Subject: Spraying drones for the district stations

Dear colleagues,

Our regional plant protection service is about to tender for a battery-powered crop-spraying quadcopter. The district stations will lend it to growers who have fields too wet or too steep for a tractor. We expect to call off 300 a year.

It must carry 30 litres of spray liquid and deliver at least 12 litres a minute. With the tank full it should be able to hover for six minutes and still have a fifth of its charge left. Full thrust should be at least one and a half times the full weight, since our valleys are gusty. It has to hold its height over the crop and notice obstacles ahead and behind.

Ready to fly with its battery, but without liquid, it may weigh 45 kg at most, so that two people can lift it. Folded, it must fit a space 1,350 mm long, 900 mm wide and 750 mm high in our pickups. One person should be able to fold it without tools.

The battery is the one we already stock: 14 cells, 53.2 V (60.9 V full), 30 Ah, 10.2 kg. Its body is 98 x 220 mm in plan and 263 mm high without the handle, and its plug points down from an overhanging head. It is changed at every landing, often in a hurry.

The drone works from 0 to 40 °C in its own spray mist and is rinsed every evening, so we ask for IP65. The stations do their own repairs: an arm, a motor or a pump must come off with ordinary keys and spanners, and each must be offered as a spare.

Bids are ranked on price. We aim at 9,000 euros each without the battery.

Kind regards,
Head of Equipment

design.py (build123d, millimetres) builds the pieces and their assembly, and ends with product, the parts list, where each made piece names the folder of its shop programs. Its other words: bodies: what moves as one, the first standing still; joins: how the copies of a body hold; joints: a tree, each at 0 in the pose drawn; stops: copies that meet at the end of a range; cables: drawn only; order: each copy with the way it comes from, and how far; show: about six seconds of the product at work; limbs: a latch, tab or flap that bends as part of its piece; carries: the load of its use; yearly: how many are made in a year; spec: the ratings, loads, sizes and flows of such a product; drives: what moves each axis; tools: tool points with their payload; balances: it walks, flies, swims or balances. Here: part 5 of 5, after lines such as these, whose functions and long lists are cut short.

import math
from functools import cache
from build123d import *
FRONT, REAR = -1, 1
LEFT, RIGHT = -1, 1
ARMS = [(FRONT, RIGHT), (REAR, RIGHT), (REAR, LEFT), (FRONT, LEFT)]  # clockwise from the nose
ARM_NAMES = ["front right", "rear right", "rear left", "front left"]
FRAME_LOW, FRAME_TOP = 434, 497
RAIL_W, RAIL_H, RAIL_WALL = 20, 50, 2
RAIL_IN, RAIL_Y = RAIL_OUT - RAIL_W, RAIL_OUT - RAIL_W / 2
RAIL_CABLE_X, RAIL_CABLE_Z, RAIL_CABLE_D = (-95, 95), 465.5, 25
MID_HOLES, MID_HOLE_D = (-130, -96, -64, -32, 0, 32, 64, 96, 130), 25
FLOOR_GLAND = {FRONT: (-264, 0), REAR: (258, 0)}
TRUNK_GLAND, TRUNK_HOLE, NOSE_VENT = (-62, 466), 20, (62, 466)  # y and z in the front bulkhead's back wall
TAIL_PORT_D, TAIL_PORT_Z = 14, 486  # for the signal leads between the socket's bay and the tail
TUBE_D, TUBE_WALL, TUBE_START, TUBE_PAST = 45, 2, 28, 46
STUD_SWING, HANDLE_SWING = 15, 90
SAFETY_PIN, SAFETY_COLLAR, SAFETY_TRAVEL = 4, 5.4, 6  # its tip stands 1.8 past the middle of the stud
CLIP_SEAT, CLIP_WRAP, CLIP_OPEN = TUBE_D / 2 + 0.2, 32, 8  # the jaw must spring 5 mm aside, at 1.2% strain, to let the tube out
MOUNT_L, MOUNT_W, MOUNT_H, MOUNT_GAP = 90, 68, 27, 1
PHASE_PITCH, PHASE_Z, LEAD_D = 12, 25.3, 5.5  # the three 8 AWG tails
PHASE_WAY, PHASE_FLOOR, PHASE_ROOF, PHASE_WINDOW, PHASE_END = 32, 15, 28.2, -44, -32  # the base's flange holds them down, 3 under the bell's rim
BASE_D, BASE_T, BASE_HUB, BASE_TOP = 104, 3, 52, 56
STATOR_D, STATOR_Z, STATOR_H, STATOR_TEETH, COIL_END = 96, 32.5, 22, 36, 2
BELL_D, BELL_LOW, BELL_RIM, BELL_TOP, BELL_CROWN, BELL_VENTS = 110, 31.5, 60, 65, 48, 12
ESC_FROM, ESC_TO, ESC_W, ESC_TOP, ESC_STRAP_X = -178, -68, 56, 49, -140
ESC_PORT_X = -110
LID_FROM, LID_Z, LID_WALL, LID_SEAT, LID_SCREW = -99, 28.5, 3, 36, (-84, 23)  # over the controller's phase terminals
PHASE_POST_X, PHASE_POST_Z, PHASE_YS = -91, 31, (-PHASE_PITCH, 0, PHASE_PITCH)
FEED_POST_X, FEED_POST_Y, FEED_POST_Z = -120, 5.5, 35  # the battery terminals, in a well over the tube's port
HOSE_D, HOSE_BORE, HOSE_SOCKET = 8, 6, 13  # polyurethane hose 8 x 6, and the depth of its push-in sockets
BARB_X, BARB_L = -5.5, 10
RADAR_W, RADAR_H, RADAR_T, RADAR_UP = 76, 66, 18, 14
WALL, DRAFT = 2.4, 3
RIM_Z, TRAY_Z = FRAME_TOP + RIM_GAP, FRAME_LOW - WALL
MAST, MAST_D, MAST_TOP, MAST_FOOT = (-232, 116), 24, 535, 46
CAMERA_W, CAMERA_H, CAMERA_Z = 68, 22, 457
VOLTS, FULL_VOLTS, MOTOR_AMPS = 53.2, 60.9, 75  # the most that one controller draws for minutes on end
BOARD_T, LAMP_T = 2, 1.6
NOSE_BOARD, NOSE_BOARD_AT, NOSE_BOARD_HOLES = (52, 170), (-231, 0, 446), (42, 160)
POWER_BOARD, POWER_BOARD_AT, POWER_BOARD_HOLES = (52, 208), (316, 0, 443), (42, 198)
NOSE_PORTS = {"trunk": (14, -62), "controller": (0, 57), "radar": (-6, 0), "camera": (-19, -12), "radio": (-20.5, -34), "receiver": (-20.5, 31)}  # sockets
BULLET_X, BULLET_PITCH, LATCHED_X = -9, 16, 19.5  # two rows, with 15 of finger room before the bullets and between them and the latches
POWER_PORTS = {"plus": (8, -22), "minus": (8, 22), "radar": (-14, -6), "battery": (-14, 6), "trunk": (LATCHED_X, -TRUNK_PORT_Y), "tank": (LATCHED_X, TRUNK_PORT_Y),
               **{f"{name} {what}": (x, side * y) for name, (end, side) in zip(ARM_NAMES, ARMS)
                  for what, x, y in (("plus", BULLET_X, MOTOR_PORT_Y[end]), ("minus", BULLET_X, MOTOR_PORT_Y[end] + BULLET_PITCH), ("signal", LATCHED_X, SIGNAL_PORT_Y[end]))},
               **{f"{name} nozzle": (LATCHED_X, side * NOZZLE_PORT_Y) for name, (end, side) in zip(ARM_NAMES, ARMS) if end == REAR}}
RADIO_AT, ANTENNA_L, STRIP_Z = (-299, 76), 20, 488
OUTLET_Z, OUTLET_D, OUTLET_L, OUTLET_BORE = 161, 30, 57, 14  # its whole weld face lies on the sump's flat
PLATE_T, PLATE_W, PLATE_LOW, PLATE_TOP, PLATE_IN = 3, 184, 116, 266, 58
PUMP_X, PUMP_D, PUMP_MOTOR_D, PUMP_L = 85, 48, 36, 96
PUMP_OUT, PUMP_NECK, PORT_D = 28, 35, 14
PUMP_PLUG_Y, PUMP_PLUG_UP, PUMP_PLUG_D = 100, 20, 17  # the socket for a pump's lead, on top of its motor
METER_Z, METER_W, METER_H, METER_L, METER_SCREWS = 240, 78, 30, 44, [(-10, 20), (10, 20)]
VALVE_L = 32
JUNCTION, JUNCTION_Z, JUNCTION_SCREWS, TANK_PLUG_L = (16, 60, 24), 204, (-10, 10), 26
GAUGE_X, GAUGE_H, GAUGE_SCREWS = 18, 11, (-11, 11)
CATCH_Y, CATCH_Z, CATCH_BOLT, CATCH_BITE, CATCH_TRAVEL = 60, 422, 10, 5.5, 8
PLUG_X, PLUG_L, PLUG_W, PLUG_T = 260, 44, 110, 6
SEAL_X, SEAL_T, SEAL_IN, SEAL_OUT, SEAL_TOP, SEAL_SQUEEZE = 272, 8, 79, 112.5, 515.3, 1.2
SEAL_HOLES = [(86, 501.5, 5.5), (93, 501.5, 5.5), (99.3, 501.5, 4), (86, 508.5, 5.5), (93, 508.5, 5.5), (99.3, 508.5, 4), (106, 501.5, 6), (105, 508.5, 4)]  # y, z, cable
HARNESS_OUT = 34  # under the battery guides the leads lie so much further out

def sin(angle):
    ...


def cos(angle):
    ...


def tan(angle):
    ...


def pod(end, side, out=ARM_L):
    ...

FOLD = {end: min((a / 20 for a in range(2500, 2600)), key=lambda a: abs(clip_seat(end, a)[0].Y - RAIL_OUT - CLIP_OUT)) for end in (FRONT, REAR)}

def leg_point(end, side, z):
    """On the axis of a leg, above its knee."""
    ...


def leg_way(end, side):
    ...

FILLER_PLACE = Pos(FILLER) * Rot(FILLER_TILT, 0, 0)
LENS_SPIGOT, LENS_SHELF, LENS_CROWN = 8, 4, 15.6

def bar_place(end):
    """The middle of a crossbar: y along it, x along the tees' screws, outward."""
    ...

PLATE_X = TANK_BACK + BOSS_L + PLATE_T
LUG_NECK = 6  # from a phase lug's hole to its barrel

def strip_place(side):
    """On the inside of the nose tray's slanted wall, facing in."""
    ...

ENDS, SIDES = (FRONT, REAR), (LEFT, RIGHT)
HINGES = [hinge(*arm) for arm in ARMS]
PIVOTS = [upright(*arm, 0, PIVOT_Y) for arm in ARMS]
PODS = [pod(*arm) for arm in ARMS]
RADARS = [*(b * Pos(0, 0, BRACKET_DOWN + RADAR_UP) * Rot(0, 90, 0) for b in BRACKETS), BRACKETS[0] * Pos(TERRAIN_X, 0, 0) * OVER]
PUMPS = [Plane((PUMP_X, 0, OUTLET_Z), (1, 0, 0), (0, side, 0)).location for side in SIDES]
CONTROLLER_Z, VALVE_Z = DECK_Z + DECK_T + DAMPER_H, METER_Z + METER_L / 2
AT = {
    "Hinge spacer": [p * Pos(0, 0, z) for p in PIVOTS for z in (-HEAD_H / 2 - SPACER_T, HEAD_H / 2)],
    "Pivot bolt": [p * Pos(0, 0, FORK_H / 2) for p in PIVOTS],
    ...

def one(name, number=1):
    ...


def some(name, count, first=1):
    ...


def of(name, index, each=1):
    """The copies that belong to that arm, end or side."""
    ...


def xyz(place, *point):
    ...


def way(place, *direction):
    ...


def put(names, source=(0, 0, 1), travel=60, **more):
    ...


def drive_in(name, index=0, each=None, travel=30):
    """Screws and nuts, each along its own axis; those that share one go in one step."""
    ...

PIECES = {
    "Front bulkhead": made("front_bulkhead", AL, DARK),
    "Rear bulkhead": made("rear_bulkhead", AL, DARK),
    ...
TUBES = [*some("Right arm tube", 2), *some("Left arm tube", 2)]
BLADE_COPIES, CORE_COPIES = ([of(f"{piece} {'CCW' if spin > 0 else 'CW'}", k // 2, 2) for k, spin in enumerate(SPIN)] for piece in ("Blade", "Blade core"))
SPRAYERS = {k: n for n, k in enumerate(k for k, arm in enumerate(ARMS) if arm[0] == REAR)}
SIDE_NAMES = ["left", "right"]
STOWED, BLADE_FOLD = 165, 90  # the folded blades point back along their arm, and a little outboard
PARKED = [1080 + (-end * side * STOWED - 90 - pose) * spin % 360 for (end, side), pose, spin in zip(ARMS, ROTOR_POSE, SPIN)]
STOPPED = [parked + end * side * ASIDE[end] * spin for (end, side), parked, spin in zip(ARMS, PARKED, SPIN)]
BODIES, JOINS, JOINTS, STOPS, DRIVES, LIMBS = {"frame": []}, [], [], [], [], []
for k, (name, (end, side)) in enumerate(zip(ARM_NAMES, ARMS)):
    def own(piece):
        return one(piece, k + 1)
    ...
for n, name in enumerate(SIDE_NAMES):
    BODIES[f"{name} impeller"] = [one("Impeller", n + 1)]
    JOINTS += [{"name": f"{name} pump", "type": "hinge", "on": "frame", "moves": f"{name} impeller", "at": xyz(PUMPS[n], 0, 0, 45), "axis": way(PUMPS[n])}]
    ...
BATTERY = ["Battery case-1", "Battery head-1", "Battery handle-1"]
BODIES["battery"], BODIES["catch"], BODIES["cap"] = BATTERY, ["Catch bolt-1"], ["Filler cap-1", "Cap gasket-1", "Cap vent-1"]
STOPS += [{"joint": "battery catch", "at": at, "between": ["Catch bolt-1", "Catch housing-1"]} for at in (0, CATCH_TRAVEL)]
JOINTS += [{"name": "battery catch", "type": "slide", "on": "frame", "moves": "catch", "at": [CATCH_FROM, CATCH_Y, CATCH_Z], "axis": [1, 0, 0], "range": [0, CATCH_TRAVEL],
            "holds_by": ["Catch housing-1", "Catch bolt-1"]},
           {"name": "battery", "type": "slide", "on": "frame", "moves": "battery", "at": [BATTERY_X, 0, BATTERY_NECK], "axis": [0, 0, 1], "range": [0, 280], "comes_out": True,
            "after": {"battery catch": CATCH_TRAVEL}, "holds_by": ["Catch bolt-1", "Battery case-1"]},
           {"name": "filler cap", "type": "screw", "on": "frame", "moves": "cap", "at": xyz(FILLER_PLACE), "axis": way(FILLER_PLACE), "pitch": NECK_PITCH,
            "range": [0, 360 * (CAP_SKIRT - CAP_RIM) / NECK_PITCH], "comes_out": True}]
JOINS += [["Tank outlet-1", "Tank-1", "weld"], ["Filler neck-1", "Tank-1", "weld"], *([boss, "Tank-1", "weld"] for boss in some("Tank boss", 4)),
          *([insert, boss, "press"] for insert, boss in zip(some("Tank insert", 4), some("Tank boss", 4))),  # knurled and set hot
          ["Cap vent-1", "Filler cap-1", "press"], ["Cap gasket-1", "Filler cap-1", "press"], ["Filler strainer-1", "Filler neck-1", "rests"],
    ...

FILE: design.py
def arm_steps(k):
    """Motor and arm are built aside; then the arm is hung in its fork, and the latch is fitted."""
    def own(piece):
        return one(piece, k + 1)

    name, up, down, out = ARM_NAMES[k], way(PODS[k]), way(PODS[k], 0, 0, -1), way(PODS[k], 1, 0, 0)
    top, rings = way(PIVOTS[k]), of("Latch O-ring", k, 2)
    lower, upper = ([one(f"Bearing {ring_} ring", 2 * k + n) for ring_ in ("outer", "inner")] for n in (1, 2))
    bell = [put(own("Motor bell")), put(own("Magnet ring"), down, 30), put(own("Motor shaft"), up, 45)]
    motor = [put(own("Motor base")), put(lower, down, 15), put(own("Bearing spacer"), up, 25), put(upper, up, 15), put(own("Stator"), up, 30), put(own("Bell spacer"), up, 10),
             {"group": f"{name} bell", "steps": bell}, put(f"@{name} bell", up, 45), put(own("Shaft washer"), down, 10), *drive_in("Shaft screw", k, 1),
             {"group": f"{name} saddle", "steps": [put(own("Motor saddle")), put(own("Saddle dowel"), up, 10)]}, put(f"@{name} saddle", down, 30), *drive_in("Motor screw", k, 4)]
    controller = [put(own("Motor controller")), put([own("Plus lug"), own("Minus lug")], down, 30), *drive_in("Plus screw", k, 1), *drive_in("Minus screw", k, 1)]
    arm = [put(own("Arm head")), put(own("Cam seat"), out, 65), *drive_in("Seat screw", k, 1, 15), put(own("Head bush"), out, 120), put(TUBES[k], out, 100),
           *drive_in("Head bolt", k, 2, 65), *drive_in("Head nut", k, 2, 12),
           {"group": f"{name} motor", "steps": motor}, put(f"@{name} motor", up, 40),
           put(own("Motor cap"), down, 40), *drive_in("Clamp screw", k, 4), {"group": f"{name} controller", "steps": controller}, put(f"@{name} controller", up, 40),
           put(own("Controller strap"), down, 40), *drive_in("Strap screw", k, 4), put(of("Phase lug", k, 3), up, 15), *drive_in("Phase screw", k, 3),
           put(own("Terminal lid"), up, 30), *drive_in("Lid screw", k, 2), {"group": f"{name} lamp", "steps": [put(own("Lamp lens")), put(own("Arm lamp"), way(PODS[k], -1, 0, 0), 20)]},
           put(f"@{name} lamp", out, 20)]
    if k in SPRAYERS:
        n = SPRAYERS[k]
        arm += [put([one("Atomiser", n + 1), one("Spray disc", n + 1)], down, 20), *drive_in("Atomiser screw", n, 4, 12)]
    return [put(own("Hinge fork"), out, 40), *drive_in("Fork screw", k, 4), put(own("Cable bush"), out, 20),
            {"group": f"{name} arm", "steps": arm}, put(f"@{name} arm", out, 60),
            put(of("Hinge spacer", k, 2), way(HINGES[k], 0, 1, 0), 30), put(own("Pivot bolt"), top, 80), *drive_in("Pivot washer", k, 1, 10), *drive_in("Pivot screw", k, 1, 15),
            put(own("Long pin"), top, 25), put(own("Latch stud"), out, 80),
            {"group": f"{name} handle", "steps": [put(own("Short pin")), put(rings[0], way(HINGES[k], 0, 0, -1), 5), put(rings[1], way(HINGES[k]), 5), put(own("Latch handle"), top, 22)]},
            put(f"@{name} handle", out, 30), put(own("Latch washer"), out, 60), put(own("Latch spring"), out, 60), *drive_in("Latch screw", k, 1, 60),
            put([own("Safety body"), own("Safety pin")], way(AT["Safety body"][k]), 15)]


def rotor_steps(k):
    up, washers, springs, blades = way(PODS[k]), of("Blade washer", k, 4), of("Blade spring", k, 4), []
    for n, (copy, core) in enumerate(zip(BLADE_COPIES[k], CORE_COPIES[k])):
        name = f"{ARM_NAMES[k]} blade {n + 1}"
        blades += [{"group": name, "steps": [put(one("Blade eye", 2 * k + n + 1)), put(core), put(copy)]}, put(f"@{name}", up, 30)]  # the second shot is moulded round the first
    return [put(one("Rotor hub", k + 1), up, 20), *drive_in("Hub screw", k, 4), put(of("Blade bush", k, 2), up, 20), put(washers[::2], up, 20), *blades,
            put(washers[1::2], up, 20), put(of("Blade shim", k, 2), up, 20), put(springs[::2], up, 20), put(springs[1::2], up, 20),
            put(one("Blade strap", k + 1), up, 20), *drive_in("Blade bolt", k, 2)]


def gear_steps():
    """Each skid is built aside and screwed under the frame; the crossbars and radars follow."""
    steps = []
    for n, side in enumerate(SIDES):
        legs = [k for k, arm in enumerate(ARMS) if arm[1] == side]
        skid = [put(one("Skid", n + 1)), {"put": of("Foot", n, 2), "along": one("Skid", n + 1)}]
        for k in legs:
            up = list(leg_way(*ARMS[k]))
            skid += [put(one("Tee", k + 1), up, 290), *drive_in("Pinch screw", k, 1), put(one("Leg socket", k + 1), up, 70), *drive_in("Leg bolt", k, 1, 40), *drive_in("Leg nut", k, 1, 12)]
        steps += [{"group": f"{SIDE_NAMES[n]} skid", "steps": skid}, put(f"@{SIDE_NAMES[n]} skid", (0, 0, -1), 40)]
    steps += drive_in("Socket screw", travel=22)
    for n, end in enumerate(ENDS):
        bar = bar_place(end)
        radar = [put("Radar bracket-1" if end == FRONT else "Radar plate-1"), put(one("Radar", n + 1), way(RADARS[n]), 20), *drive_in("Radar screw", n, 4, 10)]
        if end == FRONT:
            radar += [put("Radar-3", way(RADARS[2]), 20), *drive_in("Radar screw", 2, 4, 10)]
        steps += [put(one("Crossbar", n + 1), way(bar, 0, 0, -1), 40), *(s for k, arm in enumerate(ARMS) if arm[0] == end for s in (*drive_in("Tee screw", k, 1, 35), *drive_in("Tee nut", k, 1, 12))),
                  {"group": f"radar {n + 1}", "steps": radar}, put(f"@radar {n + 1}", way(bar, 1, 0, 0), 90), put(of("Bar clamp", n, 2), way(bar, -1, 0, 0), 20),
                  *drive_in("Bracket screw", n, 4, 15)]
    return steps


def pump_steps(n, side):
    name = f"{SIDE_NAMES[n]} pump"
    return [{"group": name, "steps": [put([f"{name.capitalize()}-1", one("Impeller", n + 1)]), put(one("Pump O-ring", n + 1), (0, -side, 0), 10)]}, put(f"@{name}", (0, side, 0), 30)]


FILLER_UP = way(FILLER_PLACE)
TANK_STEPS = [
    put("Tank-1"), put("Filler neck-1", FILLER_UP, 20), put([*some("Tank boss", 4), "Tank outlet-1"], (1, 0, 0), 20), put(some("Tank insert", 4), (1, 0, 0), 10),
    {"group": "bracket", "steps": [put("Pump bracket-1"), put("Junction box-1", (1, 0, 0), 20), put("Level gauge-1", travel=20), *drive_in("Sensor screw", travel=10),
                                   put("Gauge pad-1", travel=10)]},
    put("@bracket", (1, 0, 0), 80), *drive_in("Boss screw", travel=12), *(step for n, side in enumerate(SIDES) for step in pump_steps(n, side)),
    *drive_in("Pump screw", travel=12), put(some("Pump plug", 2), travel=12), put("Flowmeter-1", travel=20), *drive_in("Meter screw", travel=10), put(some("Drip valve", 2), travel=15),
    put("Strainer O-ring-1", (1, 0, 0), 10), put("Outlet strainer-1", (1, 0, 0), 45),
    put("Filler strainer-1", FILLER_UP, 70),
    {"group": "cap", "steps": [put("Filler cap-1"), put("Cap vent-1", FILLER_UP, 12), put("Cap gasket-1", way(FILLER_PLACE, 0, 0, -1), 25)]}, put("@cap", FILLER_UP, 30)]

ORDER = [
    put("Front bulkhead-1"), put(["Left rail-1", "Right rail-1"], (1, 0, 0), 40), put("Rear bulkhead-1", (1, 0, 0), 40), *drive_in("Rail screw", travel=15),
    *drive_in("Rail grommet", travel=10), put("Mid member-1"), *(put(of("Rail sleeve", n, 4), (0, side, 0), 25) for n, side in enumerate(SIDES)),
    *(put(one("Arm clip", k + 1), (0, side, 0), 20) for k, (_, side) in enumerate(ARMS)), *drive_in("Clip washer", travel=10), *drive_in("Mid screw", travel=40),
    put(some("Cable bush", 2, len(ARMS) + 1), (-1, 0, 0), 20), *drive_in("Clip screw", travel=40), *drive_in("Clip nut", travel=12), *gear_steps(),
    put(["Grommet-1", "Nose vent-1"], (1, 0, 0), 10),
    *(step for k in range(len(ARMS)) for step in arm_steps(k)),
    {"group": "nose", "steps": [put("Nose tray-1"), {"group": "camera", "steps": [put("Camera-1"), put("Camera gasket-1", (-1, 0, 0), 25)]}, put("@camera", (1, 0, 0), 50),
                                 *drive_in("Camera screw", travel=12), put(["Radio-1", "Satellite receiver-1"], travel=70),
                                 *(put(one("Radio antenna", n + 1), way(strip_place(side)), 4) for n, side in enumerate(SIDES))]},
    put("Socket gasket-1", travel=20), put("Battery socket-1", travel=50), *drive_in("Plug screw", travel=16), put(some("Bus bush", 2), (1, 0, 0), 12), put(some("Bus bar", 2), (1, 0, 0), 40),
    {"group": "power", "steps": [put("Power board-1"), put(some("Battery terminal", 2), travel=10)]},
    {"group": "tail", "steps": [put("Tail tray-1"), put("@power"), *drive_in("Board screw", travel=10)]},
    put("@nose", (-1, 0, 0), 70), put("@tail", (1, 0, 0), 50), *drive_in("Tray screw", travel=12), {"put": ["Nose sealant-1", "Tail sealant-1"], "in_place": "poured"},
    *drive_in("Gland", travel=15), *drive_in("Terminal screw"), put(["Catch housing-1", "Catch bolt-1"], (0, 0, -1), 20), *drive_in("Catch screw", travel=12),
    *drive_in("Board standoff"), put("Nose board-1"), *drive_in("Deck standoff"),
    {"group": "deck", "steps": [put("Deck-1"), put(some("Damper", 4), travel=10), *drive_in("Damper screw", 0, 4, 8), put("Flight controller-1", travel=10), *drive_in("Damper screw", 1, 4, 8)]},
    put("@deck", travel=30), *drive_in("Deck screw", travel=10), put(some("Cable seal", 2), travel=20), put(["Left battery guide-1", "Right battery guide-1"], travel=80),
    put([*some("Battery buffer", 2), "Plug seal-1"], travel=25), put(some("Guide sleeve", 4), travel=10), *drive_in("Guide screw", travel=16), put(["Nose gasket-1", "Tail gasket-1"]),
    {"group": "hood", "steps": [put("Nose cover-1"), put(some("Satellite antenna", 2), (0, 0, -1), 50)]}, put("@hood"), put("Tail cover-1"),
    *drive_in("Sealing washer"), *drive_in("Cover screw"), *drive_in("Post screw"), put(some("Tank pad", 4), travel=20), {"group": "tank", "steps": TANK_STEPS}, put("@tank", travel=400),
    put("Tank plug-1", (1, 0, 0), 70), *(step for k in range(len(ARMS)) for step in rotor_steps(k)), put(BATTERY, travel=290, aside={"Catch bolt-1": [CATCH_TRAVEL, 0, 0]})]


def cable(d, finish, *corners):
    """A lead through these corners, each (body, point), bent round them at over three diameters."""
    points = [Vector(point) for _, point in corners]
    runs = [b - a for a, b in zip(points, points[1:])]
    needs = [0, *(3.5 * d * tan(a.get_angle(b) / 2) + 1 for a, b in zip(runs, runs[1:])), 0]
    room = [0.98 * run.length / (a + b or 1) for run, a, b in zip(runs, needs, needs[1:])]
    through = [(corners[0][0], points[0], runs[0])]
    for k in range(1, len(runs)):
        reach = needs[k] * min(1, room[k - 1], room[k])
        through += [(corners[k][0], points[k] - runs[k - 1].normalized() * reach, runs[k - 1]), (corners[k][0], points[k] + runs[k].normalized() * reach, runs[k])]
    through += [(corners[-1][0], points[-1], runs[-1])]
    return {"d": d, "finish": finish, "through": [[body, [round(v, 2) for v in point], [round(v, 4) for v in run.normalized()]] for body, point, run in through]}


def fixed(*points):
    return [("frame", point) for point in points]


def on_board(at, port, rise=0):
    return at[0] + port[0], at[1] + port[1], at[2] + BOARD_T + rise


def into_tail(side, hole, port):
    """From under a battery guide, through the cable seal, to a socket of the power board."""
    y, z, _ = SEAL_HOLES[hole]
    x, to, low = on_board(POWER_BOARD_AT, POWER_PORTS[port])
    late = (y - SEAL_HOLES[0][0]) * 0.6  # the outer leads turn later
    way_in = [(228 + late, side * (y + HARNESS_OUT), z), (244 + late, side * y, z)]
    turn = POWER_BOARD_AT[0] - 8 if POWER_PORTS[port][0] == LATCHED_X else SEAL_X + 10  # the thin leads pass by the bullets
    return fixed(*way_in, (turn + late, side * y, z), (x, to, z), (x, to, low))

def under_guide(x, side, hole, z=None):
    return x, side * (SEAL_HOLES[hole][0] + HARNESS_OUT), z or SEAL_HOLES[hole][1]


def along_rail(side, shift, lift):
    """From the front hinge through the rail and the mid member, so far outboard of the bundle's middle and above it."""
    fore, aft, out = *RAIL_CABLE_X, RAIL_Y - RAIL_IN - RAIL_WALL / 2
    middle = [(fore - 13, RAIL_IN - 12, -0.4), (fore + out, RAIL_Y, -0.4), (aft - out + 2, RAIL_Y, 0.4), (aft + 20, max(MID_HOLES), 0.5)]
    return fixed(*((x + lean * shift, side * (y + shift), RAIL_CABLE_Z + lift) for x, y, lean in middle))


def in_arm(end, side, out, angle, r, body=None):
    """So far out along an arm, and at that radius and angle from its forward side upward."""
    return body or f"{ARM_NAMES[ARMS.index((end, side))]} arm", xyz(pod(end, side, out), 0, side * r * cos(angle), r * sin(angle))


def through_arm(end, side, angle):
    """From the pod inward: the slack coil in the tube, and the way through the hinge."""
    coil = [in_arm(end, side, COIL_FROM + k * COIL_PITCH / 6, angle + 60 * k, COIL_R) for k in range(round(6 * COIL_TURNS), -1, -1)]
    return [*coil, in_arm(end, side, 60, angle, BUNDLE_R), in_arm(end, side, 20, angle, BUNDLE_R), in_arm(end, side, -48 if end == FRONT else -54, angle, BUNDLE_R, "frame")]


def beside_radar(k, x, out):
    """On the right of that radar."""
    return xyz(RADARS[k], x, math.copysign(out, way(RADARS[k], 0, 1, 0)[1]), 5)


def down_leg(end):
    """From a bulkhead's floor gland down the right leg and along the crossbar to its radar."""
    x = FLOOR_GLAND[end][0]
    inboard = Vector(0, -15, 0)
    return fixed((x, 0, 394), leg_point(end, RIGHT, 372) + inboard * 1.6, leg_point(end, RIGHT, 340) + inboard, leg_point(end, RIGHT, 240) + inboard * 1.3,
                 beside_radar(ENDS.index(end), -8, 85), beside_radar(ENDS.index(end), -8, RADAR_W / 2))


# Rails
#   53.2 V (60.9 V full), 210 A in hover at 70 kg, 300 A at 90 kg, 550 A for seconds at full throttle:
#     battery, whose button and switch are the stop, to its socket, and by two 16 x 4 bus bars to the power board's M8 terminals
#   53.2 V, a quarter of that each: power board to the four motor controllers (8 AWG ETFE, 120 A and 200 A peak). Shrouded 8 mm bullets of opposite
#     genders key each pair at the board, and an M5 and an M4 lug at the controller; the three 8 AWG tails of each winding end in lugs under its lid
#   53.2 V, 2 to 3 A, each with its own fuse: to the two atomisers; to the tank's plug and junction box, and on to the pumps; and twice through the trunk to the nose board
#   5 V, 0.6 A: two converters on the nose board, one on each feed, joined by diodes, to the flight controller
#   12 V: one converter each for camera and lamps (0.75 A); for radio and satellite receiver (0.5 A); and, fused, for radars, flowmeter and level gauge (0.65 A)
#   One CAN bus joins the flight controller and the motor controllers alone; a second serves battery, pumps, atomisers, radars, flowmeter, gauge and the camera's lamps.
# Radio and receiver have a serial pair each
#   Each arm lamp is fed by its motor controller. The motors have neither brake nor encoder, and there is no fan
#   The motor leads belong to the frame: they are drawn in from the tail, lug first (20 x 11 x 9), and their bullets never enter a rail. An arm is pulled off them.
#   Latching Micro-Fit plugs pass each grommet and bore one at a time; the radars' leads get their plugs after the glands
RED, SHEATH, HOSE = "#b3261e rubber", "black rubber", "#2c2d30 plastic"
# Leads and hose lie in each tube as a loose coil, which pays out 82 mm; the folded hinge takes 71, in an arc of R32 round the pivot
COIL_FROM, COIL_PITCH, COIL_TURNS, COIL_R, BUNDLE_R = 105, 120, 3.5, 14, 6.2
ARM_LEADS = [("plus", LEAD_D, RED, (0, -5.3)), ("minus", LEAD_D, SHEATH, (0, 5.3)), ("signal", 4, SHEATH, (2.8, 0))]  # and their place in the rail
LEAD_ANGLES, HOSE_ANGLE, NOZZLE_ANGLE = {FRONT: (270, 90, 180), REAR: (198, 342, 126)}, 270, 54  # in the arm
LEAD_ENDS = {"plus": (ESC_PORT_X, FEED_POST_Y, FEED_POST_Z - 3, 2), "minus": (ESC_PORT_X, -FEED_POST_Y, FEED_POST_Z - 3, -5),
             "signal": (ESC_PORT_X + 6.5, 0, FEED_POST_Z, -11)}  # x, y and z under the controller, and the z at which each turns along the tube
CABLES = []

for k, (name, (end, side)) in enumerate(zip(ARM_NAMES, ARMS)):
    def in_pod(x, y, z):
        return f"{name} arm", xyz(PODS[k], x, side * y, z)

    for n, ((what, d, finish, in_rail), angle) in enumerate(zip(ARM_LEADS, LEAD_ANGLES[end])):
        hole, (x, y, top, low) = n + 3 * (end == FRONT), LEAD_ENDS[what]
        run = [in_pod(x, side * y, top), in_pod(x, side * y, low), *through_arm(end, side, angle)]
        if end == FRONT:
            run += [*along_rail(side, *in_rail), *fixed(under_guide(150, side, hole, RAIL_CABLE_Z + in_rail[1]), under_guide(160, side, hole))]
        else:
            run += fixed(under_guide(run[-1][1][0] - 2, side, hole))
        CABLES += [cable(d, finish, *run, *into_tail(side, hole, f"{name} {what}"))]
    CABLES += [cable(LEAD_D, SHEATH, in_pod(PHASE_POST_X + LUG_NECK + 3, y, LID_Z), in_pod(ESC_TO + 3, y, LID_Z), in_pod(-BELL_D / 2, y, PHASE_Z), in_pod(PHASE_WINDOW, y, PHASE_Z),
                     in_pod(PHASE_END - 3, y, STATOR_Z - COIL_END)) for y in PHASE_YS]
    CABLES += [cable(2.5, SHEATH, in_pod(ESC_PORT_X + 6.5, 4, FEED_POST_Z), in_pod(ESC_PORT_X + 6.5, 4, 12), in_pod(-70, 10, 10), in_pod(TUBE_PAST + LENS_SHELF - LAMP_T, 10, 10))]
    if end == REAR:
        run = [in_pod(4, 0, -MOUNT_H), in_pod(4, -3, -6), in_pod(-30, -12, -4), in_pod(-130, -15, -2), *through_arm(end, side, NOZZLE_ANGLE)]
        CABLES += [cable(4, SHEATH, *run, *fixed(under_guide(run[-1][1][0] - 6, side, 7)), *into_tail(side, 7, f"{name} nozzle"))]
        CABLES += [cable(HOSE_D, HOSE, *fixed((PUMP_X, side * PUMP_OUT, OUTLET_Z + PUMP_NECK - HOSE_SOCKET), (PUMP_X, side * PUMP_OUT, METER_Z - METER_L / 2 + HOSE_SOCKET)))]
        CABLES += [cable(HOSE_D, HOSE, in_pod(BARB_X, 0, -MOUNT_H), in_pod(BARB_X, 0, 10), in_pod(-70, -10, 6), in_pod(-125, -12, 8), *through_arm(end, side, HOSE_ANGLE),
                         *fixed((171, side * 122, 416), (122, side * 124, 416), (124, side * 70, 410), (124, side * 45, 365), (PUMP_X, side * PUMP_OUT, 316),
                                (PUMP_X, side * PUMP_OUT, VALVE_Z + VALVE_L - HOSE_SOCKET)))]

BOX_FACE, BOX_SIDE = PLATE_X + JUNCTION[0], JUNCTION[1] / 2
for side in SIDES:
    plug_end = OUTLET_Z + PUMP_PLUG_UP + TANK_PLUG_L
    CABLES += [cable(4, SHEATH, *fixed((PLATE_X + 10, side * BOX_SIDE, JUNCTION_Z + 4), (PLATE_X + 10, side * 52, JUNCTION_Z + 4), (PLATE_X + 18, side * 72, plug_end + 25),
                                      (PUMP_X, side * PUMP_PLUG_Y, plug_end + 25), (PUMP_X, side * PUMP_PLUG_Y, plug_end)))]
    CABLES += [cable(2.5, SHEATH, *fixed((MAST[0], side * MAST[1], MAST_TOP - WALL - ANTENNA_L), (MAST[0], side * MAST[1], RIM_Z + 2), (RADIO_AT[0], 60 + side * 4, RIM_Z + 2),
                                        (RADIO_AT[0], 60 + side * 4, FRAME_LOW + 20)))]
    feed = (RADIO_AT[0] - 10, side * 6 - RADIO_AT[1])
    CABLES += [cable(1.5, SHEATH, *fixed(xyz(strip_place(side), -12, 0, 1), xyz(strip_place(side), -12, 0, 12), (*feed, STRIP_Z + 2), (*feed, FRAME_LOW + 16)))]

TRUNK_FOOT, DATA_FOOT, RADAR_FOOT = on_board(NOSE_BOARD_AT, NOSE_PORTS["trunk"]), on_board(POWER_BOARD_AT, POWER_PORTS["battery"]), on_board(POWER_BOARD_AT, POWER_PORTS["radar"])
CABLES += [
    cable(6, SHEATH, *fixed(TRUNK_FOOT, (TRUNK_FOOT[0], *TRUNK_GLAND), (-172, *TRUNK_GLAND), (-172, -108, 462), (-146, -131, 464)),
          *along_rail(LEFT, -2.2, 0), *fixed((133, -max(MID_HOLES), 464), (152, -146, 460), (152, -146, SEAL_HOLES[6][1])), *into_tail(LEFT, 6, "trunk")),
    cable(6, SHEATH, *fixed((BOX_FACE + TANK_PLUG_L, 0, JUNCTION_Z), (124, 0, JUNCTION_Z), (124, 0, 340), (124, 40, 432), (124, 136, 432), (152, 146, 446), (152, 146, SEAL_HOLES[6][1])),
          *into_tail(RIGHT, 6, "tank")),
    cable(3, SHEATH, *fixed((BOX_FACE, -16, JUNCTION_Z), (BOX_FACE + 32, -16, JUNCTION_Z), (BOX_FACE + 32, -16, METER_Z), (PUMP_X + 10, -16, METER_Z))),
    cable(3, SHEATH, *fixed((GAUGE_X + 16, 0, PLATE_LOW + 7), (PLATE_X - 8, 0, PLATE_LOW + 7), (PLATE_X - 8, 22, 144), (PLATE_X - 10, 22, JUNCTION_Z), (PLATE_X, 22, JUNCTION_Z))),
    cable(4, SHEATH, *fixed(on_board(NOSE_BOARD_AT, NOSE_PORTS["radar"]), on_board(NOSE_BOARD_AT, NOSE_PORTS["radar"], 22), (FLOOR_GLAND[FRONT][0], 0, 470)), *down_leg(FRONT)),
    cable(4, SHEATH, *fixed(RADAR_FOOT, (*RADAR_FOOT[:2], TAIL_PORT_Z), (FLOOR_GLAND[REAR][0], 0, TAIL_PORT_Z)), *down_leg(REAR)),
    cable(3, SHEATH, *fixed(DATA_FOOT, (*DATA_FOOT[:2], TAIL_PORT_Z), (PLUG_X + 8, 4, TAIL_PORT_Z))),
    cable(4, SHEATH, *fixed(beside_radar(0, 10, RADAR_W / 2), beside_radar(0, 10, 66), beside_radar(0, 52, 66), beside_radar(2, 0, 66), beside_radar(2, 0, RADAR_W / 2))),
    cable(4, SHEATH, *fixed(on_board(NOSE_BOARD_AT, NOSE_PORTS["controller"]), (NOSE_BOARD_AT[0], NOSE_PORTS["controller"][1], CONTROLLER_Z + 11), (NOSE_BOARD_AT[0], 33, CONTROLLER_Z + 11))),
    cable(3, SHEATH, *fixed((-306, -22, CAMERA_Z), (-290, -22, CAMERA_Z), (-290, -38, FRAME_LOW + 9), (-290, 24 - RADIO_AT[1], FRAME_LOW + 9)))]
for port, to in (("camera", (-314, -12, CAMERA_Z + CAMERA_H / 2)), ("radio", (RADIO_AT[0], -RADIO_AT[1] + 16, FRAME_LOW + 16)), ("receiver", (RADIO_AT[0], RADIO_AT[1] - 8, FRAME_LOW + 20))):
    x, y, z = on_board(NOSE_BOARD_AT, NOSE_PORTS[port])
    CABLES += [cable(3.5, SHEATH, *fixed((x, y, z), (x, y, 462), (-270, y, 484), (*to[:2], 484), to))]

WORKING = {**{f"{name} rotor": angle for name, angle in zip(ARM_NAMES, STOPPED)},
           **{f"{name} pump": 1800 for name in SIDE_NAMES}, **{f"{ARM_NAMES[k]} spray disc": 2160 for k in SPRAYERS}}


def fold_side(side):
    return [{"move": {f"{ARM_NAMES[ARMS.index((end, side))]} fold": FOLD[end]}, "seconds": 0.7} for end in (REAR, FRONT)]


# The rear arms fold first and open last, since the front ones lie over them. The feet reach 330 each way, so that the aircraft stands whichever arms are folded:
# without its battery the weight lies 275 behind the middle with only the front arms folded, and 230 ahead with only the rear ones
SHOW = [
    {"move": WORKING, "seconds": 2.4, "steady": True},
    {"move": {f"{name} {joint}": angle for name in ARM_NAMES for joint, angle in (("blade 1", BLADE_FOLD), ("blade 2", -BLADE_FOLD), ("latch", HANDLE_SWING), ("safety", SAFETY_TRAVEL))},
     "seconds": 0.6},
    {"move": {f"{name} {joint}": angle for name in ARM_NAMES for joint, angle in (("latch swing", STUD_SWING), ("clip", CLIP_OPEN))}, "seconds": 0.2},
    {"move": {f"{name} safety": 0 for name in ARM_NAMES}, "seconds": 0.1},
    *fold_side(LEFT), *fold_side(RIGHT),
    {"move": {**{f"{name} clip": 0 for name in ARM_NAMES}, **{f"{ARM_NAMES[k]} rotor": PARKED[k] for k in SPRAYERS}}, "seconds": 0.3}]
PAYLOAD, THRUST = 30, 400  # kg of liquid; N on one arm: full throttle and a gust

product = {
    "name": "Agricultural spraying quadcopter",
    "yearly": 300,
    "pieces": PIECES,
    "bodies": BODIES,
    "joins": JOINS,
    "joints": JOINTS,
    "stops": STOPS,
    "limbs": LIMBS,
    "drives": DRIVES,
    "balances": True,
    "tools": [{"on": "Tank-1", "at": [-20, 0, 450], "payload_kg": PAYLOAD}],
    "carries": [{"on": ["Tank-1"], "newtons": round(PAYLOAD * 9.81)}],
    "cables": CABLES,
    "order": ORDER,
    "show": SHOW,
    "spec": {
        "grams": 40000,
        "size": [None, None, 680],
        "volts": VOLTS,
        "ip": 65,
        "loads": [{"on": one("Motor base", k + 1), "newtons": THRUST, "way": way(PODS[k]), "at": xyz(PODS[k], 0, 0, BASE_TOP)} for k in range(len(ARMS))],
        "flows": [{"of": "water", "bar": 0.1, "in": [0, 0, 300], "out": xyz(PUMPS[n], 0, -side * (PUMP_NECK - 2), PUMP_OUT), "bore": 6} for n, side in enumerate(SIDES)]},
}
